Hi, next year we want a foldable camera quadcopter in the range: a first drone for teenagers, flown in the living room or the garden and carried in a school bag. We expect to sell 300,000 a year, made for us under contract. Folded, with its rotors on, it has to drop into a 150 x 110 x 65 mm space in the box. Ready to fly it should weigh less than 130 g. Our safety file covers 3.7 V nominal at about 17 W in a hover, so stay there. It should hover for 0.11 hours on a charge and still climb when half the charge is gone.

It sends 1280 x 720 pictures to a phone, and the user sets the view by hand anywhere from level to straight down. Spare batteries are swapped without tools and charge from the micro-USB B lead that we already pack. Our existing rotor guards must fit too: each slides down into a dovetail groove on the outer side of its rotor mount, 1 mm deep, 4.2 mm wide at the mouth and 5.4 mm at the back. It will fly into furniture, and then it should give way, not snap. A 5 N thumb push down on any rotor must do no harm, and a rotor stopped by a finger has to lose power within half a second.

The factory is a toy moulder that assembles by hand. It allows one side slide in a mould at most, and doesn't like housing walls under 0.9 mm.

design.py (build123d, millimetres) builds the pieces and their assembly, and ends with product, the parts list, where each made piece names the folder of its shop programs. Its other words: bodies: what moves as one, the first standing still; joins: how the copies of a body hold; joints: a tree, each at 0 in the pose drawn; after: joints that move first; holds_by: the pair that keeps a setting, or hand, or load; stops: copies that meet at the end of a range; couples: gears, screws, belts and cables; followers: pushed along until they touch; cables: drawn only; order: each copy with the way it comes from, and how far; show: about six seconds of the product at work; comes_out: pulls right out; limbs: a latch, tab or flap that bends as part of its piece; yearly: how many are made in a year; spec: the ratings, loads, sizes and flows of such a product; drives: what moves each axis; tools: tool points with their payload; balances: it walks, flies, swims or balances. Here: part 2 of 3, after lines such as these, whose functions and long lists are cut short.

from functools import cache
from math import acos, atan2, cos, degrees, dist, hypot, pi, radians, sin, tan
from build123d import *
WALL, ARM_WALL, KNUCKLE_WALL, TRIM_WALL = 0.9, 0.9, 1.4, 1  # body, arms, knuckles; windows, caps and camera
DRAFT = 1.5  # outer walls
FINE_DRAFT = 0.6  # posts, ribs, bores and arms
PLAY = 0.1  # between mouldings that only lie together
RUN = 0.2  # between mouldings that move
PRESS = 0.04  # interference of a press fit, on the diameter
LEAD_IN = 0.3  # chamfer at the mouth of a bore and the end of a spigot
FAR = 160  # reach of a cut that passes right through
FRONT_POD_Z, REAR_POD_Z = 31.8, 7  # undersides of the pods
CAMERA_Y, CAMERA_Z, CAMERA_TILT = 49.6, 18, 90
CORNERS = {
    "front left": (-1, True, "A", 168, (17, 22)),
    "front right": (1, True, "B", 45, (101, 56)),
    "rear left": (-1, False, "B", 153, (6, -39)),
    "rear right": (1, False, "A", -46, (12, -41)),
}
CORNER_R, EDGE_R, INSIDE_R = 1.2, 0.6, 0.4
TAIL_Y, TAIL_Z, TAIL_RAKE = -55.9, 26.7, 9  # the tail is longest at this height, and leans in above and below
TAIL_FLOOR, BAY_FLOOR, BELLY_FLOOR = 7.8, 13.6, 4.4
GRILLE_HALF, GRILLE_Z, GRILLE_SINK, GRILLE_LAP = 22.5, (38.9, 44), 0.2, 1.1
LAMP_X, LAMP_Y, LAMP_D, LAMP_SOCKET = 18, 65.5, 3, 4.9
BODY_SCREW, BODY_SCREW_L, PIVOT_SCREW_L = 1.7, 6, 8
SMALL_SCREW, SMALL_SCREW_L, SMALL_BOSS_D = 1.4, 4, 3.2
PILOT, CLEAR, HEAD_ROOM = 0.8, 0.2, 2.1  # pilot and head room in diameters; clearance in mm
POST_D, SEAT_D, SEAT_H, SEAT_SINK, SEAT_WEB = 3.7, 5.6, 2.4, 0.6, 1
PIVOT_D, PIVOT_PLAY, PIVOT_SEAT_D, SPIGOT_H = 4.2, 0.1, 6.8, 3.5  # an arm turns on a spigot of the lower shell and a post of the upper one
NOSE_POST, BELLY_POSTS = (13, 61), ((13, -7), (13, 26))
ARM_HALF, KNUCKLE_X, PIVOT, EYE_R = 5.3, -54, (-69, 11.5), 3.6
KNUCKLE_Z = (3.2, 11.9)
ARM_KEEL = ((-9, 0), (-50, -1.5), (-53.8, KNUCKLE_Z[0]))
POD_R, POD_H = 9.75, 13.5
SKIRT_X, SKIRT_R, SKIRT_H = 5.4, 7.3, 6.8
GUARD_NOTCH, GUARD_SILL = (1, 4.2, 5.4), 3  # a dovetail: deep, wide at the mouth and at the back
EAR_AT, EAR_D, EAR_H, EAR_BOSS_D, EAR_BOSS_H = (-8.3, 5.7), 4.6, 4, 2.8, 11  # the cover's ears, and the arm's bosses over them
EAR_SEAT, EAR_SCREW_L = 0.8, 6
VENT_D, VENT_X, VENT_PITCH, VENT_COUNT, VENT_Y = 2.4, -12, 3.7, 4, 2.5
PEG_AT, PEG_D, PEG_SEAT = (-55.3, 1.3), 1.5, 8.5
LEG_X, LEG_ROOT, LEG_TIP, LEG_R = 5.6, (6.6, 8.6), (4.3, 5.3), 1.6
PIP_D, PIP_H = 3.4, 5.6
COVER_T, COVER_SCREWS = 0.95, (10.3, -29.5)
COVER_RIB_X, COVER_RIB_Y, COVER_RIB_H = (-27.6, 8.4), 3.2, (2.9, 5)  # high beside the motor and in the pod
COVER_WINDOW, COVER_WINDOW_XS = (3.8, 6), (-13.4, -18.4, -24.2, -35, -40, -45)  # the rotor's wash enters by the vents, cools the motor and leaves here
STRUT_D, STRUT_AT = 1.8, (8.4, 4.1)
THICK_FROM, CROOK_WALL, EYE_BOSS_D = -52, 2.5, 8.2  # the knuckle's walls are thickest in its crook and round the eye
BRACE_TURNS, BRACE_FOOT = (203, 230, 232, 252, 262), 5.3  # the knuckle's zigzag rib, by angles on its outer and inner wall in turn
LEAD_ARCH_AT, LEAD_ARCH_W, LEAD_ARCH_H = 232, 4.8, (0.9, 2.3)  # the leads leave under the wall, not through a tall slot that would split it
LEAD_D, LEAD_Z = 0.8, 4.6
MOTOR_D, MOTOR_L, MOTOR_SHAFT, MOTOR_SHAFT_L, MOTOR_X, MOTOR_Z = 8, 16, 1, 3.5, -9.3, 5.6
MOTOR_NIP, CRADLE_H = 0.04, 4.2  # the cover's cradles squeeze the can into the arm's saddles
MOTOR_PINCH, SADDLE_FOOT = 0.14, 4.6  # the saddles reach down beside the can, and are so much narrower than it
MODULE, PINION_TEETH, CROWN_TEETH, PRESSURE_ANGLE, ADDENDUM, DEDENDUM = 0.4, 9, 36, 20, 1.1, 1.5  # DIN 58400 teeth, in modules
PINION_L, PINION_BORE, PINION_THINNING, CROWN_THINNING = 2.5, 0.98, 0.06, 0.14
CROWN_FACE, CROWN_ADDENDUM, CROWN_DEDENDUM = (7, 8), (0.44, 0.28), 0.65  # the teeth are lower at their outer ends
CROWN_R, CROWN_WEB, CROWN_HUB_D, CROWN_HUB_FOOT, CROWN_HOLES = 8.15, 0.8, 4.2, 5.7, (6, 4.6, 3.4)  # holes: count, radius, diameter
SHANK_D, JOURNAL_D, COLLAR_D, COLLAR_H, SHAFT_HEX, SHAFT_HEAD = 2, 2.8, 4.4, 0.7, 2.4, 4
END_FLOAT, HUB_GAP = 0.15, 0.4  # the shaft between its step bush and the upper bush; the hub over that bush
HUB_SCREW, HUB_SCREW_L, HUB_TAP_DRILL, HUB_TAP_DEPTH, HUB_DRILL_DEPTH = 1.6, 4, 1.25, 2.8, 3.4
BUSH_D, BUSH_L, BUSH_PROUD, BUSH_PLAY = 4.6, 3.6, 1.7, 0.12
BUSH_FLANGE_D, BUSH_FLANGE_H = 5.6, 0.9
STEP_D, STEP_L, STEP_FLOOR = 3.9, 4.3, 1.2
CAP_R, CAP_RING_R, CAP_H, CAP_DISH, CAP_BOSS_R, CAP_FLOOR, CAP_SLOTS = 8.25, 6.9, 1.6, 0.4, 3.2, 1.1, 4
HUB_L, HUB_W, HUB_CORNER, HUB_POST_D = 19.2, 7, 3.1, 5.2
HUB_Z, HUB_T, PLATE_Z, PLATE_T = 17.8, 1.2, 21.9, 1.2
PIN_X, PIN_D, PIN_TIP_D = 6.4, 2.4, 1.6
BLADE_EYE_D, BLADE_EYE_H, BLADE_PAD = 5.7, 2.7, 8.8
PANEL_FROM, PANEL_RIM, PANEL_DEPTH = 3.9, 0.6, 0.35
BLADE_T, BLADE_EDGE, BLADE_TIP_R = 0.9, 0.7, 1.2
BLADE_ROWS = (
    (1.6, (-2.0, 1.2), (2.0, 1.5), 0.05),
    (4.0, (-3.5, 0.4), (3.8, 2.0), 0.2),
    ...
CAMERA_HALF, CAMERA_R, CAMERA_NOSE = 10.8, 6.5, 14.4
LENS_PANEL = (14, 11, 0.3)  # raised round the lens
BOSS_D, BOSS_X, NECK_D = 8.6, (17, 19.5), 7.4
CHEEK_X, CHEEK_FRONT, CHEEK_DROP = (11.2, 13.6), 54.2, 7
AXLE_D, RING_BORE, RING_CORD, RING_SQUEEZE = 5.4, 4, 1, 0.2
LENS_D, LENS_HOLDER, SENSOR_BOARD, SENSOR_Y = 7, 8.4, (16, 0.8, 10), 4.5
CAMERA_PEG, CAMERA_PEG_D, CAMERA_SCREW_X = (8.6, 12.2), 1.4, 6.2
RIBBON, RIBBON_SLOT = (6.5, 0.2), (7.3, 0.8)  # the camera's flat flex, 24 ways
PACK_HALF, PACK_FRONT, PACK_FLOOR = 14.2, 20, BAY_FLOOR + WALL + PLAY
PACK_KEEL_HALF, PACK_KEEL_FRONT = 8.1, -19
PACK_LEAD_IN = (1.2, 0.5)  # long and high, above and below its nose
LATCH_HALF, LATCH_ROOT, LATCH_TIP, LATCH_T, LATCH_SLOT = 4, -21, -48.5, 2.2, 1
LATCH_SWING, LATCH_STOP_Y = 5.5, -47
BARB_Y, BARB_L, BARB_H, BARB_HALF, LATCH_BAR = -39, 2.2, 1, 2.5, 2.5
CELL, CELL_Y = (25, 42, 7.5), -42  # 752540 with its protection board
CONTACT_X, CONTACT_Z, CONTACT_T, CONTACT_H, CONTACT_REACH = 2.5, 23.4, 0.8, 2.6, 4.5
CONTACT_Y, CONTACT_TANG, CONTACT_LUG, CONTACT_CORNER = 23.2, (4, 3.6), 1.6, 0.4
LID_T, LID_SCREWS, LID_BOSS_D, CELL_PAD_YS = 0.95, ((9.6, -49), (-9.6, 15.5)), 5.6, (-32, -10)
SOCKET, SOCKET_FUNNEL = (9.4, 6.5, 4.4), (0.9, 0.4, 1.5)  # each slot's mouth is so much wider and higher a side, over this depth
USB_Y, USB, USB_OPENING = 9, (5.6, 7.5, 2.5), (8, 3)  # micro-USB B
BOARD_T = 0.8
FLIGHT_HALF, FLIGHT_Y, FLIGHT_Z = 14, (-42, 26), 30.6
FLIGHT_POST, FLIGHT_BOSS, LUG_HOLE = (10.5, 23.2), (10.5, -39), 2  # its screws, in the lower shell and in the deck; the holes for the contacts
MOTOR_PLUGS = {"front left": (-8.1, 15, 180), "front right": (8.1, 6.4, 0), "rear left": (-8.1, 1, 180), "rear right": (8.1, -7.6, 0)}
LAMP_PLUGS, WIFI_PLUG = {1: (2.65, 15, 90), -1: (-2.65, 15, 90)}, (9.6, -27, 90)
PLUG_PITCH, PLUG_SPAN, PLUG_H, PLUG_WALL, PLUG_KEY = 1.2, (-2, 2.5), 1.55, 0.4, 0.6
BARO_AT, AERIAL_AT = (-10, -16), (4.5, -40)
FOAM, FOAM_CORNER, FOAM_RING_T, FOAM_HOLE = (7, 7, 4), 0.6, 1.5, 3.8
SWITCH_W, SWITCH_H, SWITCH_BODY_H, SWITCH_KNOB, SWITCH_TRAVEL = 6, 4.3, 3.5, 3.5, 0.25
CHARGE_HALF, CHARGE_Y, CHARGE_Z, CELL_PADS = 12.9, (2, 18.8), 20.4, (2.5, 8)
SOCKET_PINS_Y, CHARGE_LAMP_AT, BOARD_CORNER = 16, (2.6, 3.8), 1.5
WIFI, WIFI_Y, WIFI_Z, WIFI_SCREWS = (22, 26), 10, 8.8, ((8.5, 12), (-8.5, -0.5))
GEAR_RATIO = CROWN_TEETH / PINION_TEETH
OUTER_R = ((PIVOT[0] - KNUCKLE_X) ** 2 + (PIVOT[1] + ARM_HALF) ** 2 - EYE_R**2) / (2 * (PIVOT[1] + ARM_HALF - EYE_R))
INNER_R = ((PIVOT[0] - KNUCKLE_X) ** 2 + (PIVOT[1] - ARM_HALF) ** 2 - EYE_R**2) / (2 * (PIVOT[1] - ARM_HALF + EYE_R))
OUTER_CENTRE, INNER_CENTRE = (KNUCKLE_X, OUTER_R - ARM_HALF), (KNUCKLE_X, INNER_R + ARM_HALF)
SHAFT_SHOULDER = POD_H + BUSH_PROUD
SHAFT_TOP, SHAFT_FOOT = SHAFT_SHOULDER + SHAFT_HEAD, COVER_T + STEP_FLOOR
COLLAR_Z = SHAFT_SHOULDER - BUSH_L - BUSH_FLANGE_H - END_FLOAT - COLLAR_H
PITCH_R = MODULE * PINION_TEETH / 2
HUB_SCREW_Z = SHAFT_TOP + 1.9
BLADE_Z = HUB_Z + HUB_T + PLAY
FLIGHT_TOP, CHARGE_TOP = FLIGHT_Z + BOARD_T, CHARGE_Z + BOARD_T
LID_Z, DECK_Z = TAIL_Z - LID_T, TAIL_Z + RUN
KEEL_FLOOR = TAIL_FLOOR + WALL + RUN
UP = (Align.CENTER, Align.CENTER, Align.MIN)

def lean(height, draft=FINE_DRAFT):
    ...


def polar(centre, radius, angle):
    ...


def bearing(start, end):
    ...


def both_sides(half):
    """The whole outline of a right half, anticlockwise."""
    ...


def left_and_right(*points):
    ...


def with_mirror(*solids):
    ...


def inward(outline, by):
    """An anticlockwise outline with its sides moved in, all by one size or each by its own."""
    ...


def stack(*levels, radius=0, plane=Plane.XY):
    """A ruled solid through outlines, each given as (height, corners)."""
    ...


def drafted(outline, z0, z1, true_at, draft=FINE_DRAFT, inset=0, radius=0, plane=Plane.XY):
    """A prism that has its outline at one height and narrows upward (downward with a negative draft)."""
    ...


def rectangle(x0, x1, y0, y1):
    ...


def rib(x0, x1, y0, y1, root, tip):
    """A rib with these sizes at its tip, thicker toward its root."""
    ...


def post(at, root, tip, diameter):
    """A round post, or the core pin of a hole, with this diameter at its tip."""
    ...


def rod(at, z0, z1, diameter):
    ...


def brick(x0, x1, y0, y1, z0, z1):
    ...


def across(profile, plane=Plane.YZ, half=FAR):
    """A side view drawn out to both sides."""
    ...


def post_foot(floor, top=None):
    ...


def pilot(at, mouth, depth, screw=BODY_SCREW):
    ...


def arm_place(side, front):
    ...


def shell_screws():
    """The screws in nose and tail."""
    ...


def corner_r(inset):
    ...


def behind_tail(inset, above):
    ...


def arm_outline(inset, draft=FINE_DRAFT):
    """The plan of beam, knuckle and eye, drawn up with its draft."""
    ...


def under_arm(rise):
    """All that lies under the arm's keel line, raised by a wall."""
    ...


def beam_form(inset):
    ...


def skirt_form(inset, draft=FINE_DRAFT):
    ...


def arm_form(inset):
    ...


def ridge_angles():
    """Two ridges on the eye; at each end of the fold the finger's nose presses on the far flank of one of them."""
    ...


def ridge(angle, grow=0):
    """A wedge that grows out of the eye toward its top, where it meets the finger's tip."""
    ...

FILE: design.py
def lead_exit():
    """A wide arch in the foot of the knuckle's inner wall, lowest on the outside, where the motor leads leave."""
    with BuildPart() as arch:
        for depth, height in zip((-1, CROOK_WALL + 0.5), LEAD_ARCH_H):
            with BuildSketch(Plane.YZ.offset(depth)):
                with Locations((0, KNUCKLE_Z[0])):
                    Ellipse(LEAD_ARCH_W / 2, height)
        loft()
    return arch.part.moved(Location((*polar(INNER_CENTRE, INNER_R, LEAD_ARCH_AT), 0), (0, 0, LEAD_ARCH_AT)))


def knuckle_pads(grow=0):
    return [post(INNER_CENTRE, 16, 0, 2 * (INNER_R + CROOK_WALL + grow)), post(PIVOT, 16, 0, EYE_BOSS_D + 2 * grow)]


def braces():
    """A zigzag rib from wall to wall, which keeps the open knuckle from twisting; the leads run under it."""
    walls = (OUTER_CENTRE, OUTER_R - KNUCKLE_WALL / 2), (INNER_CENTRE, INNER_R + CROOK_WALL / 2)
    turns = [polar(*walls[k % 2], angle) for k, angle in enumerate(BRACE_TURNS)]
    return [rib(0, dist(a, b), -ARM_WALL / 2, ARM_WALL / 2, 16, BRACE_FOOT).moved(Location((*a, 0), (0, 0, bearing(a, b)))) for a, b in zip(turns, turns[1:])]


def eye_bore():
    """Narrowest in the middle, as the spigot below and the post above taper, with a lead-in for each."""
    bore, (low, high) = (PIVOT_D + PIVOT_PLAY) / 2, KNUCKLE_Z
    with BuildPart() as hole:
        with BuildSketch(Plane.XZ):
            Polygon((0, low), (bore + LEAD_IN, low), (bore, low + LEAD_IN), (bore - lean((high - low) / 2), (low + high) / 2), (bore, high - LEAD_IN),
                    (bore + 2 * LEAD_IN, high + LEAD_IN), (0, high + LEAD_IN), align=None)
        revolve(axis=Axis.Z)
    return hole.part.moved(Pos(*PIVOT))


def guard_notch():
    """The dovetail that a rotor guard slides down into."""
    tip, (depth, mouth, root) = SKIRT_X + SKIRT_R, GUARD_NOTCH
    half = [(tip + 1, mouth / 2), (tip - depth / 3, mouth / 2), (tip - depth, root / 2)]
    return drafted([*((x, -y) for x, y in reversed(half)), *half], GUARD_SILL, SKIRT_H + 1, GUARD_SILL, -FINE_DRAFT)


def ears():
    return [(EAR_AT[0], side * EAR_AT[1]) for side in (1, -1)]


def ear_notches():
    return [post(at, -1, EAR_H, EAR_D + PLAY) for at in ears()]


def motor_seat(rise=0):
    return Solid.make_cylinder(MOTOR_D / 2, MOTOR_L + 2 * RUN, Plane((MOTOR_X + RUN, 0, MOTOR_Z + rise), z_dir=(-1, 0, 0)))


def saddle_seat():
    """Round over the can and flat beside it. The can springs the flats apart, and they keep it from turning."""
    half = (MOTOR_D - MOTOR_PINCH) / 2
    with BuildPart() as seat:
        add([motor_seat(), brick(MOTOR_X - MOTOR_L - RUN, MOTOR_X + RUN, -ARM_HALF, ARM_HALF, 0, MOTOR_Z)])
        add(brick(-FAR, FAR, -half, half, 0, POD_H), mode=Mode.INTERSECT)
    return seat.part


def saddles():
    return [VENT_X - k * VENT_PITCH for k in (-0.45, 2.5)]


def cover_z(x):
    """Height of the cover's underside along the beam."""
    (x0, z0), (x1, z1) = ARM_KEEL[:2]
    return z0 + (z1 - z0) * max((x - x0) / (x1 - x0), 0)


def cover_screws():
    """Each cover screw: its place, and the heights of its head's seat and of its boss's foot."""
    tip, beam = COVER_SCREWS
    return [((tip, 0), 0, COVER_T), ((beam, 0), cover_z(beam) + 1.3, cover_z(beam) + 1.3 + COVER_T), *((at, EAR_SEAT, EAR_H) for at in ears())]


@cache
def make_arm_a():
    stop_z, motor_end = MOTOR_Z + 2.4, MOTOR_X - MOTOR_L - RUN
    (tip, _, tip_foot), (beam, _, beam_foot), *_ = cover_screws()
    with BuildPart() as knuckle:
        add(brick(-FAR, THICK_FROM, -20, 20, -3, 16))
        add(beam_form(KNUCKLE_WALL), mode=Mode.SUBTRACT)
    with BuildPart() as inside:
        add([knuckle.part, *knuckle_pads(), *braces()])
        add([rib(x - ARM_WALL / 2, x + ARM_WALL / 2, -6, 6, POD_H, SADDLE_FOOT) for x in saddles()])
        add(rib(motor_end - ARM_WALL, motor_end, -6, 6, POD_H, stop_z))
        add([post(beam, 16, beam_foot, 2.9), post(PEG_AT, 16, PEG_SEAT, 3.3), post(tip, POD_H, tip_foot, 2.9)])
        add(rib(tip[0] + 0.5, tip[0] + 3, -GUARD_NOTCH[2] / 2 - ARM_WALL, GUARD_NOTCH[2] / 2 + ARM_WALL, POD_H, COVER_T))
        add(arm_form(ARM_WALL / 2), mode=Mode.INTERSECT)
        add(rod((0, 0), 0, 16, 2 * (POD_R - ARM_WALL)), mode=Mode.SUBTRACT)
    with BuildPart() as arm:
        add(arm_form(0))
        add([post(at, EAR_H, EAR_BOSS_H, EAR_BOSS_D) for at in ears()])
        add(arm_form(ARM_WALL), mode=Mode.SUBTRACT)
        add(inside.part)
        add([ridge(angle) for angle in ridge_angles()])
        add(under_arm(0), mode=Mode.SUBTRACT)
        add([eye_bore(), lead_exit(), guard_notch(), saddle_seat(), *ear_notches()], mode=Mode.SUBTRACT)
        add([rod((0, 0), POD_H - 2, POD_H + 1, 2 * CAP_R), post(PEG_AT, PEG_SEAT, 16, PEG_D - 0.1)], mode=Mode.SUBTRACT)
        add([pilot(at, foot, SMALL_SCREW_L, SMALL_SCREW) for at, _, foot in cover_screws()], mode=Mode.SUBTRACT)
        with BuildSketch(Plane.XY.offset(MOTOR_Z + MOTOR_D / 2)):
            with Locations((VENT_X - VENT_PITCH * (VENT_COUNT - 1) / 2, 0)):
                with GridLocations(VENT_PITCH, 2 * VENT_Y, VENT_COUNT, 2):
                    Circle(VENT_D / 2)
        extrude(amount=5, mode=Mode.SUBTRACT)
    return arm.part


def mirrored(piece):
    with BuildPart() as other:
        add(piece.mirror(Plane.XZ))
    return other.part


def make_arm_b():
    return mirrored(make_arm_a())


def leg_form(inset):
    sizes = ((inset - FRONT_POD_Z, LEG_TIP), (ARM_WALL / 2 + inset, LEG_ROOT))
    corners = lambda x, y: inward(rectangle(LEG_X - x / 2, LEG_X + x / 2, -y / 2, y / 2), inset)
    return stack(*((z, corners(*size)) for z, size in sizes), radius=LEG_R - inset)


def cover_counterbores():
    return [post(at, -5, seat, 2 * SMALL_SCREW) for at, seat, _ in cover_screws()[1:]]


@cache
def arm_cover(front):
    """The ribbed plate that closes arm A from below, with the motor's cradles, the step bush's seat and a leg or a pip.

    Its two ears and two struts bear on the arm, and carry the leg's load into the pod.
    """
    size = ARM_WALL + PLAY + 0.05
    beam, _, beam_foot = cover_screws()[1]
    inner, outer, stop = COVER_RIB_Y, COVER_RIB_Y + TRIM_WALL, MOTOR_X + RUN
    (rear, fore), (low, high) = COVER_RIB_X, COVER_RIB_H
    with BuildPart() as cover:
        add([rod((0, 0), -3, 5, 2 * (POD_R - size)), skirt_form(size, 0), arm_outline(size, 0)])
        add(under_arm(COVER_T), mode=Mode.INTERSECT)
        add([brick(-FAR, THICK_FROM + RUN, -20, 20, -3, 9) - arm_outline(size + KNUCKLE_WALL - ARM_WALL, 0), *knuckle_pads(PLAY)], mode=Mode.SUBTRACT)
        add([post(beam, -1, beam_foot, 4.7), *(post(at, -1, EAR_H, EAR_D) for at in ears())])
        for ys in ((inner, outer), (-outer, -inner)):
            add([rib(rear, stop, *ys, -1, low), rib(stop, fore, *ys, -1, high)])
        add([rib(x, x + ARM_WALL, -inner - PLAY, inner + PLAY, -1, low) for x in (rear, stop)])  # the second stops the motor
        add([rib(x - ARM_WALL / 2, x + ARM_WALL / 2, -outer, outer, -1, CRADLE_H) for x in saddles()])
        add([post((0, 0), 0, high, STEP_D + 2 * COVER_T), rib(-COVER_T, COVER_T, -inner - PLAY, inner + PLAY, 0, high)])
        add([post((STRUT_AT[0], side * STRUT_AT[1]), 0.5, SKIRT_H - ARM_WALL - PLAY / 2, STRUT_D) for side in (1, -1)])
        add([post(PEG_AT, KNUCKLE_Z[0] + 0.5, PEG_SEAT, 2.4), post(PEG_AT, PEG_SEAT, KNUCKLE_Z[1] - 0.5, PEG_D - 0.1)])
        add([under_arm(0), motor_seat(MOTOR_NIP)], mode=Mode.SUBTRACT)
        if front:
            add(leg_form(0))
            fillet(cover.edges().group_by(Axis.Z)[0], 0.6)
            add(leg_form(ARM_WALL + PLAY / 2), mode=Mode.SUBTRACT)
        else:
            add(post((0, 0), 0.3, -PIP_H, PIP_D))
            fillet(cover.edges().group_by(Axis.Z)[0], 0.8)
        add([post((0, 0), high, COVER_T, STEP_D - PRESS - lean(high - COVER_T)), *cover_counterbores()], mode=Mode.SUBTRACT)
        add([rod(at, -0.5, foot, SMALL_SCREW + CLEAR) for at, _, foot in cover_screws()], mode=Mode.SUBTRACT)
        with BuildSketch(Plane.XY.offset(-2)):
            with Locations(*((x, 0) for x in COVER_WINDOW_XS)):
                RectangleRounded(*COVER_WINDOW, 0.6)
        extrude(amount=3.2, mode=Mode.SUBTRACT)
    return cover.part


def make_front_cover_a():
    return arm_cover(True)


def make_front_cover_b():
    return mirrored(arm_cover(True))


def make_rear_cover_a():
    return arm_cover(False)


def make_rear_cover_b():
    return mirrored(arm_cover(False))


def make_pod_cap():
    """Glossy ring and dished, spoked floor, in the manner of a brushless motor's bell; z = 0 is the pod's rim."""
    dish, seat, foot, rim = -CAP_DISH, (BUSH_D - PRESS) / 2, BUSH_PROUD - BUSH_L, CAP_R - PLAY / 4
    with BuildPart() as cap:
        with BuildSketch(Plane.XZ):
            Polygon((seat + 0.2, foot), (seat + TRIM_WALL, foot), (seat + TRIM_WALL, dish - CAP_FLOOR), (CAP_RING_R + 0.3, dish - CAP_FLOOR),
                    (CAP_RING_R + 0.3, foot), (CAP_R + 0.3, foot), (CAP_R + 0.3, -ARM_WALL), (rim, -ARM_WALL), (rim, 0.5), (CAP_R - 0.25, 0.8),
                    (CAP_R - 0.25, CAP_H - 0.3), (CAP_R - 0.55, CAP_H), (CAP_RING_R + 0.2, CAP_H), (CAP_RING_R, CAP_H - 0.2), (CAP_RING_R, dish), (CAP_BOSS_R + 0.4, dish),
                    (CAP_BOSS_R, 0), (seat, 0), (seat, foot + 0.2), align=None)
        revolve(axis=Axis.Z)
        with BuildSketch(Plane.XY.offset(-3)):
            with PolarLocations(0, CAP_SLOTS, 45):
                SlotArc(Edge.make_circle(CAP_RING_R - 0.7, start_angle=-22, end_angle=22), 1.2)
        extrude(amount=4, mode=Mode.SUBTRACT)
    return cap.part


def make_bush():
    """z = 0 is the face of the flange that bears under the cap. The shaft's greased steel collar runs on the flange, and carries the lift."""
    bore = (JOURNAL_D + BUSH_PLAY) / 2
    with BuildPart() as bush:
        with BuildSketch(Plane.XZ):
            Polygon((bore, -BUSH_L), (BUSH_D / 2 - LEAD_IN, -BUSH_L), (BUSH_D / 2, LEAD_IN - BUSH_L), (BUSH_D / 2, 0), (BUSH_FLANGE_D / 2, 0),
                    (BUSH_FLANGE_D / 2, BUSH_FLANGE_H), (bore + 0.2, BUSH_FLANGE_H), (bore, BUSH_FLANGE_H - 0.2), align=None)
        revolve(axis=Axis.Z)
    return bush.part


def make_step_bush():
    """A greased cup on the cover's floor. The shaft's foot stands in it, so that a push on the hub never reaches the teeth."""
    bore = (SHANK_D + BUSH_PLAY) / 2
    with BuildPart() as bush:
        with BuildSketch(Plane.XZ):
            Polygon((0, 0), (STEP_D / 2 - LEAD_IN, 0), (STEP_D / 2, LEAD_IN), (STEP_D / 2, STEP_L), (bore + LEAD_IN, STEP_L), (bore, STEP_L - LEAD_IN),
                    (bore, STEP_FLOOR), (0, STEP_FLOOR), align=None)
        revolve(axis=Axis.Z)
    return bush.part


def involute(angle):
    return tan(angle) - angle


def half_tooth(radius):
    """Half the angle that a pinion tooth spans at this radius."""
    base = PITCH_R * cos(radians(PRESSURE_ANGLE))
    return (pi * MODULE - PINION_THINNING) / (4 * PITCH_R) + involute(radians(PRESSURE_ANGLE)) - involute(acos(min(base / radius, 1)))


def make_pinion():
    root, base, tip = PITCH_R - DEDENDUM * MODULE, PITCH_R * cos(radians(PRESSURE_ANGLE)), PITCH_R + ADDENDUM * MODULE
    with BuildPart() as pinion:
        with BuildSketch():
            with BuildLine():
                for k in range(PINION_TEETH):
                    point = lambda r, side, tooth=k: polar((0, 0), r, 360 * tooth / PINION_TEETH + side * degrees(half_tooth(r)))
                    for side in (-1, 1):
                        Line(point(root, side), point(base, side))
                        ThreePointArc(*(point(r, side) for r in (base, (base + tip) / 2, tip)))
                    Line(point(tip, -1), point(tip, 1))
                    Line(point(root, 1), point(root, -1, k + 1))
            make_face()
            Circle(PINION_BORE / 2, mode=Mode.SUBTRACT)
        extrude(amount=PINION_L)
    return pinion.part

def crown_tooth():
    """A face gear's tooth: at each radius it is the rack that meshes with the pinion there. z = 0 is the pinion's axis."""
    with BuildPart() as tooth:
        for radius, addendum in zip(CROWN_FACE, CROWN_ADDENDUM):
            rolling = radius / GEAR_RATIO
            slope = tan(acos(PITCH_R * cos(radians(PRESSURE_ANGLE)) / rolling))
            half = lambda z: pi * radius / CROWN_TEETH - rolling * half_tooth(rolling) - CROWN_THINNING / 2 - (rolling - z) * slope
            with BuildSketch(Plane.YZ.offset(radius)):
                Polygon(*both_sides([(half(z), z) for z in (PITCH_R - addendum, PITCH_R + CROWN_DEDENDUM + 0.02)]), align=None)
        loft(ruled=True)
    return tooth.part


def make_crown_gear():
    """Pressed up to the shaft's collar. Lifted by the end float it meshes with a contact ratio of 1.24, and of 1 after 0.2 more."""
    count, radius, diameter = CROWN_HOLES
    with BuildPart() as gear:
        with Locations((0, 0, CROWN_HUB_FOOT - MOTOR_Z)):
            Cylinder(CROWN_HUB_D / 2, COLLAR_Z - CROWN_HUB_FOOT, align=UP)
        with BuildSketch(Plane.XY.offset(PITCH_R + CROWN_DEDENDUM)):
            Circle(CROWN_R)
            with PolarLocations(radius, count, 180 / count):
                Circle(diameter / 2, mode=Mode.SUBTRACT)
        extrude(amount=CROWN_WEB)
        with PolarLocations(0, CROWN_TEETH, 180 / CROWN_TEETH):
            add(crown_tooth())
        with Locations((0, 0, COLLAR_Z - MOTOR_Z)):
            CounterSinkHole((SHANK_D - 2 * PRESS) / 2, SHANK_D / 2 + LEAD_IN, counter_sink_angle=90)
    return gear.part


def shaft_profile():
    """Foot, shank, collar and journal as (r, z); z = 0 is the shoulder under the hexagon."""
    foot, collar = SHAFT_FOOT - SHAFT_SHOULDER, COLLAR_Z - SHAFT_SHOULDER
    return [(0, foot), (SHANK_D / 2 - LEAD_IN, foot), (SHANK_D / 2, foot + LEAD_IN), (SHANK_D / 2, collar), (COLLAR_D / 2, collar), (COLLAR_D / 2, collar + COLLAR_H),
            (JOURNAL_D / 2, collar + COLLAR_H), (JOURNAL_D / 2, 0)]


def make_rotor_shaft():
    """It goes in from below with its crown gear on, so the knurl under the collar passes no bearing."""
    with BuildPart() as shaft:
        with BuildSketch(Plane.XZ):
            Polygon(*shaft_profile(), (0, 0), align=None)
        revolve(axis=Axis.Z)
        with BuildSketch():
            RegularPolygon(SHAFT_HEX / 2, 6, major_radius=False)
        extrude(amount=SHAFT_HEAD)
        with Locations((0, 0, SHAFT_HEAD)):
            Hole(HUB_SCREW / 2, HUB_TAP_DEPTH)
            Hole(HUB_TAP_DRILL / 2, HUB_DRILL_DEPTH)
    return shaft.part


# ---------------------------------------------------------------- rotor
def make_hub():
    with BuildPart() as hub:
        with BuildSketch(Plane.XY.offset(HUB_Z)):
            RectangleRounded(HUB_L, HUB_W, HUB_CORNER)
        extrude(amount=HUB_T)
        fillet(hub.edges().group_by(Axis.Z)[0], 0.3)
        add([rod((0, 0), SHAFT_SHOULDER + HUB_GAP, HUB_Z + 0.5, HUB_POST_D), rod((0, 0), HUB_Z + 0.5, HUB_SCREW_Z - 0.95, HUB_POST_D)])
        add([rod((PIN_X, 0), HUB_Z + 0.5, PLATE_Z, PIN_D), rod((PIN_X, 0), PLATE_Z, PLATE_Z + PLATE_T - 0.3, PIN_TIP_D)])
        chamfer(hub.edges().group_by(Axis.Z)[-1], 0.2)
        with BuildSketch(Plane.XY.offset(SHAFT_TOP)):
            RegularPolygon(SHAFT_HEX / 2 + 0.02, 6, major_radius=False)
        extrude(amount=-SHAFT_HEAD, taper=-FINE_DRAFT, mode=Mode.SUBTRACT)
        with Locations((0, 0, SHAFT_SHOULDER + HUB_GAP)):
            Cone(JOURNAL_D / 2 + LEAD_IN, JOURNAL_D / 2 - LEAD_IN, 2 * LEAD_IN, align=UP, mode=Mode.SUBTRACT)
        add([rod((0, 0), HUB_Z, PLATE_Z, HUB_SCREW + CLEAR), rod((-PIN_X, 0), HUB_Z - 1, PLATE_Z, PIN_TIP_D + PLAY / 2)], mode=Mode.SUBTRACT)
    return hub.part


def make_hub_plate():
    with BuildPart() as plate:
        with BuildSketch(Plane.XY.offset(PLATE_Z)):
            RectangleRounded(HUB_L, HUB_W, HUB_CORNER)
        extrude(amount=PLATE_T)
        fillet(plate.edges().group_by(Axis.Z)[-1], 0.3)
        add(rod((0, 0), HUB_SCREW_Z - 0.95, PLATE_Z + 0.5, HUB_POST_D))
        add([rod((-PIN_X, 0), HUB_Z + HUB_T, PLATE_Z + 0.5, PIN_D), rod((-PIN_X, 0), HUB_Z + 0.2, HUB_Z + HUB_T, PIN_TIP_D)])
        chamfer(plate.edges().group_by(Axis.Z)[0], 0.2)
        with Locations((0, 0, PLATE_Z + PLATE_T)):
            CounterBoreHole((HUB_SCREW + CLEAR) / 2, HEAD_ROOM * HUB_SCREW / 2, PLATE_Z + PLATE_T - HUB_SCREW_Z)
            with Locations((PIN_X, 0)):
                Hole((PIN_TIP_D + PLAY / 2) / 2)
    return plate.part


def blade_sections(count=21):
    """Evenly spaced sections on smooth curves through the rows: distance, then trailing edge, control point and leading edge as (y, z)."""
    rows = [(x, *trailing, *leading, camber) for x, trailing, leading, camber in BLADE_ROWS]
    rates = [[(v - u) / (b[0] - a[0]) for u, v in zip(a, b)] for a, b in zip(rows, rows[1:])]
    slopes = [rates[0], *([2 * p * q / (p + q) if p * q > 0 else 0 for p, q in zip(a, b)] for a, b in zip(rates, rates[1:])), rates[-1]]
    for n in range(count):
        x = rows[0][0] + (rows[-1][0] - rows[0][0]) * n / (count - 1)
        k = max(k for k in range(len(rates)) if rows[k][0] <= x)
        step = rows[k + 1][0] - rows[k][0]
        t = (x - rows[k][0]) / step
        _, *edges, camber = (a + (b - a) * t * t * (3 - 2 * t) + step * t * (1 - t) * (p * (1 - t) - q * t) for a, b, p, q in zip(rows[k], rows[k + 1], slopes[k], slopes[k + 1]))
        trailing, leading = Vector(*edges[:2]), Vector(*edges[2:])
        yield x, trailing, (trailing + leading) / 2 + Vector(0, 2 * camber), leading


@cache
def under_blade():
    """All that lies under the blade's mean surface."""
    with BuildPart() as form:
        for x, *edges in blade_sections():
            control = edges[1]
            trailing, leading = (end + (end - control).normalized() * 0.3 for end in edges[::2])
            with BuildSketch(Plane.YZ.offset(x)):
                with BuildLine():
                    Bezier(trailing, control, leading)
                    Polyline(leading, (30, leading.Y), (30, -20), (-30, -20), (-30, trailing.Y), trailing)
                make_face()
        loft()
    return form.part


@cache
def make_blade_b():
    """Turns anticlockwise; the pin's axis is z, and z = 0 the underside of the eye."""
    with BuildPart() as pad:
        with BuildSketch(Plane.XY.offset(BLADE_EYE_H)):
            with BuildLine():
                Bezier((2, -BLADE_EYE_D / 2 + 0.2), (BLADE_PAD + 2.4, -3.4), (BLADE_PAD + 2.4, 3.4), (2, BLADE_EYE_D / 2 - 0.2))
                Line((2, BLADE_EYE_D / 2 - 0.2), (2, -BLADE_EYE_D / 2 + 0.2))
            make_face()
        extrude(amount=-6)
        add(under_blade(), mode=Mode.SUBTRACT)
    with BuildPart() as blade:
        for x, trailing, control, leading in blade_sections():
            steep = hypot(1, (leading.Y - trailing.Y) / (leading.X - trailing.X))
            edge, bulge = Vector(0, steep * BLADE_EDGE / 2), Vector(0, steep * (BLADE_T - BLADE_EDGE / 2))
            with BuildSketch(Plane.YZ.offset(x)):
                with BuildLine():
                    Bezier(trailing + edge, control + bulge, leading + edge)
                    Line(leading + edge, leading - edge)
                    Bezier(leading - edge, control - bulge, trailing - edge)
                    Line(trailing - edge, trailing + edge)
                make_face()
        loft()
        reach, (trailing_y, _), (leading_y, _), _ = BLADE_ROWS[-1]
        with BuildSketch() as tip:
            Polygon((0, trailing_y - 8), (reach - 0.4, trailing_y + 0.1), (reach - 0.1, leading_y - 0.1), (0, leading_y + 8), align=None)
            fillet(tip.vertices().sort_by(Axis.X)[-2:], BLADE_TIP_R)
        extrude(amount=8, both=True, mode=Mode.INTERSECT)
        add(pad.part)
        with BuildSketch():
            with Locations((0.5, 0)):
                SlotCenterToCenter(1, BLADE_EYE_D)
        extrude(amount=BLADE_EYE_H)
        with BuildSketch(Plane.XY.offset(BLADE_EYE_H)):  # the D-shaped panel that bears the blade's letter
            half = BLADE_EYE_D / 2 - 0.2 - PANEL_RIM
            with BuildLine():
                Bezier((PANEL_FROM, -half), (BLADE_PAD + 0.8, -half - 0.2), (BLADE_PAD + 0.8, half + 0.2), (PANEL_FROM, half))
                Line((PANEL_FROM, half), (PANEL_FROM, -half))
            make_face()
        extrude(amount=-PANEL_DEPTH, dir=(0, 0, 1), mode=Mode.SUBTRACT)
        Hole((PIN_D + RUN) / 2)
    return blade.part


def make_blade_a():
    return mirrored(make_blade_b())


# ---------------------------------------------------------------- camera
@cache
def camera_form(inset):
    """Barrel-backed box about the tilt axis, drafted from the seam at z = 0 toward -z."""
    radius = CAMERA_R - inset
    with BuildPart() as form:
        with BuildSketch(Plane.YZ):
            Circle(radius)
            Rectangle(CAMERA_NOSE + 1, 2 * radius, align=(Align.MIN, Align.CENTER))
        extrude(amount=CAMERA_HALF + 1, both=True)
        add(drafted(rectangle(-CAMERA_HALF, CAMERA_HALF, -10, CAMERA_NOSE), -8, 1, 0, -DRAFT, inset, 2 - inset), mode=Mode.INTERSECT)
    return form.part


def camera_counterbore():
    return post((CAMERA_SCREW_X, 0), -CAMERA_R - 1, -SEAT_WEB, HEAD_ROOM * SMALL_SCREW)


def camera_openings():
    """The lens's hole in front, and the ribbon's slot behind."""
    with BuildPart() as openings:
        with BuildSketch(Plane.XZ.offset(-CAMERA_NOSE)):
            Circle((LENS_D + PLAY) / 2)
        with BuildSketch(Plane.XZ.offset(CAMERA_R)):
            SlotOverall(*RIBBON_SLOT)
        extrude(amount=1.5, both=True)
    return openings.part.solids()


def make_camera_half():
    """Upper and lower half are one moulding, turned over about y: a peg and a screw on one side meet their holes on the other."""
    groove = sum(CHEEK_X) / 2
    neck = CHEEK_X[1] + 0.3
    board_x, board_t, board_z = (size / 2 for size in SENSOR_BOARD)
    with BuildPart() as axle:
        with BuildSketch():
            Polygon((CAMERA_HALF - 0.6, 0), (BOSS_X[1], 0), (BOSS_X[1] - 0.05, BOSS_D / 2 - 0.3), (BOSS_X[1] - 0.35, BOSS_D / 2), (BOSS_X[0] + 0.05, BOSS_D / 2), (BOSS_X[0], NECK_D / 2),
                    (neck, NECK_D / 2), (neck, AXLE_D / 2), (groove + 0.65, AXLE_D / 2), (groove + 0.65, RING_BORE / 2), (groove - 0.65, RING_BORE / 2),
                    (groove - 0.65, AXLE_D / 2), (CAMERA_HALF - 0.6, AXLE_D / 2), align=None)
            start, end, hollow = neck + TRIM_WALL, BOSS_X[1] - TRIM_WALL, NECK_D / 2 - TRIM_WALL
            Polygon((start, 0), (end, 0), (end - 0.05, hollow), (start + 0.05, hollow), align=None, mode=Mode.SUBTRACT)
        revolve(axis=Axis.X)
    with BuildPart() as half:
        add(camera_form(0))
        with BuildSketch(Plane.XZ.offset(WALL / 2 - CAMERA_NOSE)):
            RectangleRounded(*LENS_PANEL[:2], 1.5)
        extrude(amount=-WALL / 2 - LENS_PANEL[2])
        add(camera_form(TRIM_WALL), mode=Mode.SUBTRACT)
        add(with_mirror(axle.part))
        add(with_mirror(rib(board_x - 1, CAMERA_HALF - 0.6, SENSOR_Y - 1.5, SENSOR_Y + 1.5, 0.5 - CAMERA_R, 0)))
        add([post(at, 0.5 - CAMERA_R, 0, 3.4) for at in left_and_right(CAMERA_PEG)])
        add([post((CAMERA_SCREW_X, 0), 0.6 - CAMERA_R, 0, 4.8), post((-CAMERA_SCREW_X, 0), 0.5 - CAMERA_R, 0, 3.2)])
        split(bisect_by=Plane.XY, keep=Keep.BOTTOM)
        add(rod(CAMERA_PEG, -1, 1.5, CAMERA_PEG_D))
        chamfer(half.edges().group_by(Axis.Z)[-1], 0.2)
        add(rod((-CAMERA_PEG[0], CAMERA_PEG[1]), -2, 1, CAMERA_PEG_D + PLAY), mode=Mode.SUBTRACT)
        add([camera_counterbore(), rod((CAMERA_SCREW_X, 0), -2, 1, SMALL_SCREW + CLEAR), pilot((-CAMERA_SCREW_X, 0), 0, -SMALL_SCREW_L, SMALL_SCREW)], mode=Mode.SUBTRACT)
        add(rib(-board_x - 0.05, board_x + 0.05, SENSOR_Y - board_t - 0.05, SENSOR_Y + board_t + 0.05, 1, -board_z), mode=Mode.SUBTRACT)
        add(camera_openings(), mode=Mode.SUBTRACT)
    return half.part


def make_camera_module():
    """It looks along z, from the middle of its sensor board."""
    width, thickness, height = SENSOR_BOARD
    front = CAMERA_NOSE - SENSOR_Y - 0.2
    with BuildPart() as module:
        Box(width, height, thickness)
        Box(LENS_HOLDER, LENS_HOLDER, 4, align=UP)
        Cylinder(LENS_D / 2, front, align=UP)
        with Locations((0, 0, front - 0.8)):
            Cone(1.2, 2.6, 0.8, align=UP, mode=Mode.SUBTRACT)
    return module.part


def make_friction_ring():
    with BuildPart() as ring:
        Torus((RING_BORE + RING_CORD) / 2, RING_CORD / 2)
    return ring.part


# ---------------------------------------------------------------- battery pack
@cache
def pack_form(inset):
    with BuildPart() as form:
        add(drafted(rectangle(-PACK_HALF, PACK_HALF, -60, PACK_FRONT), PACK_FLOOR + inset, TAIL_Z + inset, TAIL_Z, -FINE_DRAFT, inset, corner_r(inset)))
        if inset:
            fillet(form.edges().group_by(Axis.Z)[0], INSIDE_R - PLAY)
        add(drafted(rectangle(-PACK_KEEL_HALF, PACK_KEEL_HALF, -59, PACK_KEEL_FRONT), KEEL_FLOOR + inset, PACK_FLOOR + 2, PACK_FLOOR, -FINE_DRAFT, inset))
        add(behind_tail(inset, False), mode=Mode.SUBTRACT)
        if not inset:
            run, rise = PACK_LEAD_IN
            add([across([(PACK_FRONT - run, z), (PACK_FRONT, z), (PACK_FRONT, z + way * rise)]) for z, way in ((PACK_FLOOR, 1), (TAIL_Z, -1))], mode=Mode.SUBTRACT)
    return form.part


@cache
def pack_notches():
    """Openings for the blade socket and the micro-USB B socket; the lid closes them from above."""
    return [rib(-SOCKET[0] / 2 - PLAY, SOCKET[0] / 2 + PLAY, PACK_FRONT - 2, PACK_FRONT + 1, TAIL_Z + 1, CHARGE_TOP),
            rib(PACK_HALF - 2, PACK_HALF + 1, USB_Y - USB_OPENING[0] / 2, USB_Y + USB_OPENING[0] / 2, TAIL_Z + 1, CHARGE_TOP - 0.25)]


def lid_zone(gap=0):
    return brick(-FAR, FAR, TAIL_Y + 1.6 + gap, FAR, LID_Z, TAIL_Z + 5)


def lid_posts():
    """Place and top of the posts that the lid is screwed to; the front one carries the charge board."""
    return list(zip(LID_SCREWS, (CHARGE_TOP, CHARGE_Z)))


def lid_counterbores():
    return [post(at, TAIL_Z + 1, CHARGE_TOP + SEAT_WEB, HEAD_ROOM * BODY_SCREW) for at in LID_SCREWS]


@cache
def make_battery_tray():
    with BuildPart() as ribs:
        add(with_mirror(rib(CHARGE_HALF - 1.2, PACK_HALF, CHARGE_Y[0] + 1, CHARGE_Y[0] + 1 + WALL, PACK_FLOOR, CHARGE_Z),
                        rib(3.5, 3.5 + WALL, CHARGE_Y[1] - 1, PACK_FRONT, PACK_FLOOR, CHARGE_Z),
                        rib(8, PACK_HALF, CHARGE_Y[0] - PLAY - 1, CHARGE_Y[0] - PLAY, PACK_FLOOR, CHARGE_TOP + 0.5),
                        rib(9, PACK_HALF, CELL_Y - 0.6 - WALL, CELL_Y - 0.6, PACK_FLOOR, CHARGE_TOP)))
        add(rib(CHARGE_HALF - 1.2, PACK_HALF, CHARGE_Y[1] - 2.5 - WALL, CHARGE_Y[1] - 2.5, PACK_FLOOR, CHARGE_Z))
        add([post(at, PACK_FLOOR, top, POST_D) for at, top in lid_posts()])
        add(pack_form(WALL / 2), mode=Mode.INTERSECT)
    with BuildPart() as heel:
        add(rib(-PACK_KEEL_HALF + 0.1, PACK_KEEL_HALF - 0.1, -59, LATCH_TIP - LATCH_SLOT - 1.5, KEEL_FLOOR + 0.3, TAIL_FLOOR))
        add(behind_tail(0, False), mode=Mode.SUBTRACT)
    with BuildPart() as tray:
        add(pack_form(0))
        add(heel.part)
        add(pack_form(WALL), mode=Mode.SUBTRACT)
        add([ribs.part, brick(-LATCH_HALF, LATCH_HALF, LATCH_TIP, PACK_KEEL_FRONT - WALL / 2, KEEL_FLOOR, KEEL_FLOOR + LATCH_T)])
        add([lid_zone(), *pack_notches(), *(pilot(at, top, PACK_FLOOR + WALL - top) for at, top in lid_posts())], mode=Mode.SUBTRACT)
        with BuildSketch(Plane.XY.offset(TAIL_FLOOR)):  # frees the latch
            Polygon(*rectangle(-LATCH_HALF - LATCH_SLOT, LATCH_HALF + LATCH_SLOT, LATCH_TIP - LATCH_SLOT, LATCH_ROOT), align=None)
            Polygon(*rectangle(-LATCH_HALF, LATCH_HALF, LATCH_TIP, LATCH_ROOT), align=None, mode=Mode.SUBTRACT)
        extrude(amount=4, mode=Mode.SUBTRACT)
        add(across([(BARB_Y, KEEL_FLOOR + 0.2), (BARB_Y, KEEL_FLOOR - BARB_H), (BARB_Y + 0.6, KEEL_FLOOR - BARB_H), (BARB_Y + BARB_L + 0.4, KEEL_FLOOR + 0.2)], half=BARB_HALF))
        add([brick(-LATCH_HALF + 0.5, LATCH_HALF - 0.5, y, y + 1, TAIL_FLOOR + 0.3, KEEL_FLOOR + 0.2) for y in (LATCH_TIP + 0.5 + 2.2 * k for k in range(3))])  # thumb grip
    return tray.part


def make_battery_lid():
    inner = PACK_HALF - WALL - 2 * PLAY
    with BuildPart() as lid:
        add(pack_form(0))
        add(lid_zone(PLAY / 2), mode=Mode.INTERSECT)
        add(with_mirror(*(brick(inner - LID_T, inner, y, y + 6, LID_Z - 1.2, LID_Z + 0.2) for y in (-41, -22))))  # line it up in the tray
        add(brick(PACK_HALF - LID_T - PLAY, PACK_HALF - PLAY, USB_Y - USB_OPENING[0] / 2 + PLAY, USB_Y + USB_OPENING[0] / 2 - PLAY, CHARGE_TOP - 0.25 + USB_OPENING[1], LID_Z + 0.2))
        add([post(at, LID_Z + 0.2, CHARGE_TOP, 1.6) for at in (*left_and_right((CHARGE_HALF - 1.4, CHARGE_Y[0] + 1.4)), (CHARGE_HALF - 1.4, CHARGE_Y[1] - 2.4))])  # hold the board down
        add([post(at, LID_Z + 0.2, CHARGE_TOP, LID_BOSS_D) for at in LID_SCREWS])
        add(post((0, LATCH_STOP_Y), LID_Z + 0.2, KEEL_FLOOR + LATCH_T + lean(LATCH_ROOT - LATCH_STOP_Y + 1, LATCH_SWING), 2))  # a thumb can't overbend the latch
        add([*lid_counterbores(), *(rod(at, CHARGE_Z, LID_Z, BODY_SCREW + CLEAR) for at in LID_SCREWS)], mode=Mode.SUBTRACT)
        add(rod(CHARGE_LAMP_AT, LID_Z - 1, TAIL_Z + 1, 2), mode=Mode.SUBTRACT)  # shows the charge lamp
    return lid.part


def contact_outline():
    """The flat contact, x toward the nose: a blade for the pack, a tang below, and above a lug that is soldered into the flight board."""
    top, tip, tang, lug = CONTACT_H / 2, PACK_FRONT - CONTACT_REACH - CONTACT_Y, CONTACT_TANG[0] / 2, CONTACT_LUG / 2
    foot, crest = -top - CONTACT_TANG[1], FLIGHT_TOP + 1 - CONTACT_Z
    return [(tip, 0.6 - top), (tip + 1, -top), (-tang, -top), (-tang, foot), (tang, foot), (tang, -top), (lug, top), (lug, crest), (-lug, crest), (-lug, top), (tip + 1, top), (tip, top - 0.6)]


def make_battery_contact():
    with BuildPart() as contact:
        with BuildSketch() as flat:
            Polygon(*contact_outline(), align=None)
            fillet([corner for corner in flat.vertices() if abs(corner.Y + CONTACT_H / 2) > 0.01], CONTACT_CORNER)
        extrude(amount=CONTACT_T)
    return contact.part


def make_cell():
    with BuildPart() as cell:
        Box(*CELL, align=(Align.CENTER, Align.MIN, Align.MIN))
        fillet(cell.edges().filter_by(Axis.Y), 1.5)
    return cell.part


def make_blade_socket():
    wider, higher, depth = SOCKET_FUNNEL
    middle, half = CONTACT_Z - CHARGE_TOP, CONTACT_H / 2 + RUN
    slot = rectangle(CONTACT_X - CONTACT_T / 2, CONTACT_X + CONTACT_T / 2, middle - half, middle + half)
    with BuildPart() as socket:
        Box(*SOCKET, align=(Align.CENTER, Align.MAX, Align.MIN))
        add(with_mirror(stack((0, inward(slot, [-higher, -wider] * 2)), (depth, slot), (CONTACT_REACH + 0.5, slot), plane=Plane.XZ)), mode=Mode.SUBTRACT)
    return socket.part


def make_usb_socket():
    """Micro-USB B, its mouth at x = 0 and facing +x."""
    depth, width, height = USB
    shape = both_sides([(width / 2 - 1.1, 0), (width / 2, 1), (width / 2, height)])
    with BuildPart() as socket:
        with BuildSketch(Plane.YZ):
            Polygon(*shape, align=None)
        extrude(amount=-depth)
        with BuildSketch(Plane.YZ):
            Polygon(*inward(shape, 0.3), align=None)
            with Locations((0, 1.6)):
                Rectangle(5, 0.6, mode=Mode.SUBTRACT)
        extrude(amount=-3.6, mode=Mode.SUBTRACT)
    return socket.part


# ---------------------------------------------------------------- boards and bought parts
def make_flight_board():
    with BuildPart() as board:
        with BuildSketch():
            with Locations((0, sum(FLIGHT_Y) / 2)):
                RectangleRounded(2 * FLIGHT_HALF, FLIGHT_Y[1] - FLIGHT_Y[0], BOARD_CORNER)
            for at, diameter in ((FLIGHT_POST, SMALL_SCREW + CLEAR), (FLIGHT_BOSS, SMALL_SCREW + CLEAR), ((CONTACT_X, CONTACT_Y), LUG_HOLE)):
                with Locations(*left_and_right(at)):
                    Circle(diameter / 2, mode=Mode.SUBTRACT)
        extrude(amount=BOARD_T)
    return board.part


def make_charge_board():
    with BuildPart() as board:
        with BuildSketch():
            with Locations((0, sum(CHARGE_Y) / 2)):
                RectangleRounded(2 * CHARGE_HALF, CHARGE_Y[1] - CHARGE_Y[0], BOARD_CORNER)
            with Locations(LID_SCREWS[1]):
                Circle((BODY_SCREW + CLEAR) / 2, mode=Mode.SUBTRACT)
        extrude(amount=BOARD_T)
    return board.part


def die_cut(thickness, hole=0):
    with BuildPart() as foam:
        with BuildSketch():
            RectangleRounded(*FOAM[:2], FOAM_CORNER)
            if hole:
                Circle(hole / 2, mode=Mode.SUBTRACT)
        extrude(amount=thickness)
    return foam.part


def make_foam_pad():
    """Open-cell. One roofs the barometer's ring; two press the cell into its tray."""
    return die_cut(FOAM[2])


def make_foam_ring():
    """Open-cell. It stands round the barometer and higher, so that no adhesive touches the port, which breathes through the ring."""
    return die_cut(FOAM_RING_T, FOAM_HOLE)


def plug_plan(poles, tight):
    """The plug in its socket, x the way that its leads leave; the cut corner keys it."""
    rear, fore, half = PLUG_SPAN[0] + 2 * PLUG_WALL, PLUG_SPAN[1], poles * PLUG_PITCH / 2 + 0.5 - tight / 2
    return [(rear, -half), (fore - PLUG_WALL, -half), (fore - PLUG_WALL, 0.4 - half), (fore, 0.4 - half), (fore, half - 0.4), (fore - PLUG_WALL, half - 0.4), (fore - PLUG_WALL, half),
            (rear + PLUG_KEY, half), (rear, half - PLUG_KEY)]


def keyed_plug(poles, tight=0):
    with BuildPart() as plug:
        with BuildSketch(Plane.XY.offset(PLUG_WALL)):
            Polygon(*plug_plan(poles, tight), align=None)
        extrude(amount=PLUG_H - PLUG_WALL)
    return plug.part


def keyed_socket(poles):
    """The plug is pressed into it from above, and its sides grip."""
    with BuildPart() as socket:
        with Locations((PLUG_SPAN[0], 0)):
            Box(PLUG_SPAN[1] - PLUG_SPAN[0], poles * PLUG_PITCH + 1 + 2 * PLUG_WALL, PLUG_H, align=(Align.MIN, Align.CENTER, Align.MIN))
        add(keyed_plug(poles, PRESS), mode=Mode.SUBTRACT)
    return socket.part


def make_lead_socket():
    return keyed_socket(2)


def make_lead_plug():
    return keyed_plug(2)


def make_wifi_socket():
    return keyed_socket(3)


def make_wifi_plug():
    return keyed_plug(3)


def make_wifi_module():
    with BuildPart() as module:
        Box(*WIFI, BOARD_T, align=UP)
        with Locations((0, 0, BOARD_T)):
            Box(12, 14, 1.8, align=UP)  # shield
        with Locations((0, WIFI[1] / 2 - 2, BOARD_T)):
            Box(RIBBON[0] + 2, 4, 1.2, align=UP)  # the ribbon's socket
        with Locations(*((x, y - WIFI_Y) for x, y in WIFI_SCREWS)):
            Hole((SMALL_SCREW + CLEAR) / 2)
    return module.part


def make_switch_body():
    with BuildPart() as body:
        Box(SWITCH_W, SWITCH_W, SWITCH_BODY_H, align=UP)
        with GridLocations(7.4, 4.5, 2, 2):
            Box(1.6, 0.7, 0.3, align=UP)
        with Locations((0, 0, SWITCH_BODY_H)):
            Hole(SWITCH_KNOB / 2 + 0.1, 0.8 + SWITCH_TRAVEL)
    return body.part


def make_switch_knob():
    with BuildPart() as knob:
        with Locations((0, 0, SWITCH_BODY_H - 0.8)):
            Cylinder(SWITCH_KNOB / 2, SWITCH_H - SWITCH_BODY_H + 0.8, align=UP)
        chamfer(knob.edges().group_by(Axis.Z)[-1], 0.15)
    return knob.part


def make_headlamp():
    with BuildPart() as lamp:
        Cylinder(1.9, 1, align=UP)
        Cylinder(LAMP_D / 2, 5.2, align=UP)
        fillet(lamp.edges().group_by(Axis.Z)[-1], 1.4)
        with GridLocations(2.5, 1, 2, 1):
            Box(0.5, 0.5, 4, align=(Align.CENTER, Align.CENTER, Align.MAX))
    return lamp.part


def make_motor():
    with BuildPart() as can:
        Cylinder(MOTOR_D / 2, MOTOR_L, align=(Align.CENTER, Align.CENTER, Align.MAX))
        fillet(can.edges().group_by(Axis.Z)[-1], 0.4)
        Cylinder(1.5, 0.5, align=UP)
        with Locations((0, 0, -MOTOR_L)):
            Cylinder(MOTOR_D / 2 - 0.5, 0.8, mode=Mode.SUBTRACT)
        with Locations((0, 0, 0.5)):
            Hole(MOTOR_SHAFT / 2 + 0.03, MOTOR_L - 1.5)
    return can.part


def make_motor_shaft():
    with BuildPart() as shaft:
        with Locations((0, 0, MOTOR_SHAFT_L)):
            Cylinder(MOTOR_SHAFT / 2, MOTOR_SHAFT_L + MOTOR_L - 3, align=(Align.CENTER, Align.CENTER, Align.MAX))
        chamfer(shaft.edges().group_by(Axis.Z)[-1], 0.1)
    return shaft.part


def pan_screw(diameter, length, head_d, head_h, point):
    with BuildPart() as screw:
        with BuildSketch(Plane.XZ) as section:
            Polygon((0, -length), (point[0], -length), (diameter / 2, point[1] - length), (diameter / 2, 0), (head_d / 2, 0), (head_d / 2, head_h), (0, head_h), align=None)
            fillet(section.vertices().group_by(Axis.Y)[-1].sort_by(Axis.X)[-1], 0.45 * head_h)
        revolve(axis=Axis.Z)
        with BuildSketch(Plane.XY.offset(head_h)):
            Rectangle(0.55 * head_d, 0.13 * head_d)
            Rectangle(0.13 * head_d, 0.55 * head_d)
        extrude(amount=-0.55 * head_h, mode=Mode.SUBTRACT)
    return screw.part


def tapping_screw(diameter, length):
    return pan_screw(diameter, length, 1.9 * diameter, 0.83 * diameter, (0.15, 0.8 * diameter))


def make_body_screw():
    return tapping_screw(BODY_SCREW, BODY_SCREW_L)


def make_pivot_screw():
    return tapping_screw(BODY_SCREW, PIVOT_SCREW_L)


def make_small_screw():
    return tapping_screw(SMALL_SCREW, SMALL_SCREW_L)


def make_ear_screw():
    return tapping_screw(SMALL_SCREW, EAR_SCREW_L)


def make_hub_screw():
    return pan_screw(HUB_SCREW, HUB_SCREW_L, 3.2, 1.3, (0.6, 0.2))


# ---------------------------------------------------------------- assembly
ARMS = {name: arm_place(side, front) for name, (side, front, *_) in CORNERS.items()}
HANDS = {name: corner[2] for name, corner in CORNERS.items()}
ROTORS = {name: Location(ARMS[name].position, (0, 0, corner[3])) for name, corner in CORNERS.items()}
BLADES = {(name, k): ROTORS[name] * Rot(0, 0, 180 * k) * Pos(PIN_X, 0, BLADE_Z) * Rot(0, 0, corner[4][k]) for name, corner in CORNERS.items() for k in (0, 1)}
MOTOR_PLACE = Location((MOTOR_X, 0, MOTOR_Z), (0, 90, 0))
PINION_PLACE = Location(Plane((MOTOR_X + MOTOR_SHAFT_L - PINION_L, 0, MOTOR_Z), x_dir=(0, 0, 1), z_dir=(1, 0, 0)))
CAMERA_PLACE = Pos(0, CAMERA_Y, CAMERA_Z)
UPWARD = Rot(180, 0, 0)
BUSH_PLACE = Pos(0, 0, SHAFT_SHOULDER - BUSH_L) * UPWARD
BODY_SCREWS = [(*at, post_foot(floor, top) - SEAT_WEB) for at, floor, top in shell_screws()] + [(*at, post_foot(BELLY_FLOOR) - SEAT_WEB) for at in left_and_right(*BELLY_POSTS)]
CONTACTS = [Location(Plane((side * CONTACT_X - CONTACT_T / 2, CONTACT_Y, CONTACT_Z), x_dir=(0, 1, 0), z_dir=(1, 0, 0))) for side in (1, -1)]
FOAM_PADS = [(*BARO_AT, FLIGHT_TOP + FOAM_RING_T), *((0, y, LID_Z - FOAM[2]) for y in CELL_PAD_YS)]
X, Y, Z, DOWN, AFT = [1, 0, 0], [0, 1, 0], [0, 0, 1], [0, 0, -1], [0, -1, 0]


def on_board(x, y, way):
    return Location((x, y, FLIGHT_TOP), (0, 0, way))


def into_plug(plug, aside=0):
    """A lead's end in the back of its plug."""
    return "body", (on_board(*plug) * Pos(PLUG_SPAN[1], aside, (PLUG_H + PLUG_WALL) / 2)).position, (*polar((0, 0), -1, plug[2]), 0)


def on_arm(name, x, y, z):
    return list((ARMS[name] * Pos(x, y if HANDS[name] == "A" else -y, z)).position)


def arm_way(name, x, y, z):
    return list(Vector(on_arm(name, x, y, z)) - ARMS[name].position)


def copies(name):
    """The names of one corner's copies."""
    n = list(CORNERS).index(name) + 1
    front, hand = CORNERS[name][1:3]
    pair = 1 if front else 2
    names = {key: f"{key}-{n}" for key in ("Pod cap", "Bush", "Step bush", "Motor", "Motor shaft", "Pinion", "Crown gear", "Rotor shaft", "Hub", "Hub plate", "Hub screw")}
    return {**names, "Arm": f"Arm {hand}-{pair}", "Cover": f"{'Front' if front else 'Rear'} cover {hand}-1",
            "Screws": [f"{kind} screw-{2 * n - k}" for kind in ("Small", "Ear") for k in (1, 0)], "Blades": [f"Blade {hand}-{2 * pair - k}" for k in (1, 0)]}


def cable(diameter, colour, *points):
    """Points are (body, place) or (body, place, direction); without a direction the cable runs smoothly through."""
    places = [Vector(point[1]) for point in points]
    legs = [(b - a).normalized() for a, b in zip(places, places[1:])]
    ways = [(a + b).normalized() for a, b in zip([legs[0], *legs], [*legs, legs[-1]])]
    return {"d": diameter, "finish": f"{colour} plastic", "through": [[point[0], list(place), list(point[2] if len(point) > 2 else way)] for point, place, way in zip(points, places, ways)]}

def motor_lead(name, pole):
    """Down the arm, under the knuckle's ribs, out by its arch and round the eye. A rear pair climbs behind the deck's skirt, where its slack lies when the arm folds."""
    side, front, hand = CORNERS[name][:3]
    colour = {"A": ("red", "blue"), "B": ("white", "black")}[hand][pole < 0]
    arm, step, (_, plug_y, _) = f"{name} arm", pole * (LEAD_D + PLAY) / 2, MOTOR_PLUGS[name]
    beam = [(MOTOR_X - MOTOR_L + 0.4, -2.4, MOTOR_Z + step), (COVER_SCREWS[1] - 2, -2.7, MOTOR_Z + step)]
    way = ((-46, -2.3, 90, 0), (-54, -2, 90, 0), (-60, -0.2, 60, 0), (-63.4, 3.6, 10, 0), (-62.9, 6.6, -25, 0.2), (-61.8, 8.6, -15, 0.9), (-62.2, 11, 10, 0.2))
    knuckle = [(*polar((x, y), step, across_it), LEAD_Z - dip) for x, y, across_it, dip in way]
    if front:
        inside = [(27, 24.4, 38 + step), (25.5, 18.5, 39.6 + step), (21, 14.2, 39.8 + step), (17.4, (plug_y + 12) / 2, 37.4 + step), (14, plug_y - side * step, 33.2)]
    else:
        inside = [(24.8, -29, 12.6 + step), (22.4, -25.7, 13 + step), (18.8, -24, 14 + step), (16.4, -21.6 + step, 18), (16.4, -20 + step, 29), (16.2, -16.4, 33.6 + step),
                  (15.8, plug_y - 4, 33.8 + step), (13.6, plug_y - side * step, 32.7)]
    return cable(LEAD_D, colour, *((arm, on_arm(name, *point)) for point in (*beam, *knuckle)), *(("body", (side * x, y, z)) for x, y, z in inside),
                 into_plug(MOTOR_PLUGS[name], -pole * PLUG_PITCH / 2))


def lamp_lead(side, pole):
    x, aside = LAMP_PLUGS[side][0], pole * PLUG_PITCH / 2
    return cable(0.6, "red" if pole > 0 else "black", ("body", (side * LAMP_X + 1.25 * pole, LAMP_Y - 4, sum(GRILLE_Z) / 2), AFT), ("body", (side * 15 + aside, 50, 42)),
                 ("body", (x + side * 2 + aside, 32, 39)), ("body", (x + aside, CONTACT_Y, FLIGHT_TOP + 3.4)), into_plug(LAMP_PLUGS[side], -aside))


def cell_lead(side):
    return cable(1.2, "red" if side > 0 else "black", ("pack", (side * CELL_PADS[0], CELL_Y + CELL[1], PACK_FLOOR + WALL + 1), Y),
                 ("pack", (side * CELL_PADS[0], CELL_PADS[1] - 4.2, PACK_FLOOR + WALL + 1), Y), ("pack", (side * CELL_PADS[0], CELL_PADS[1], CHARGE_Z), Z))
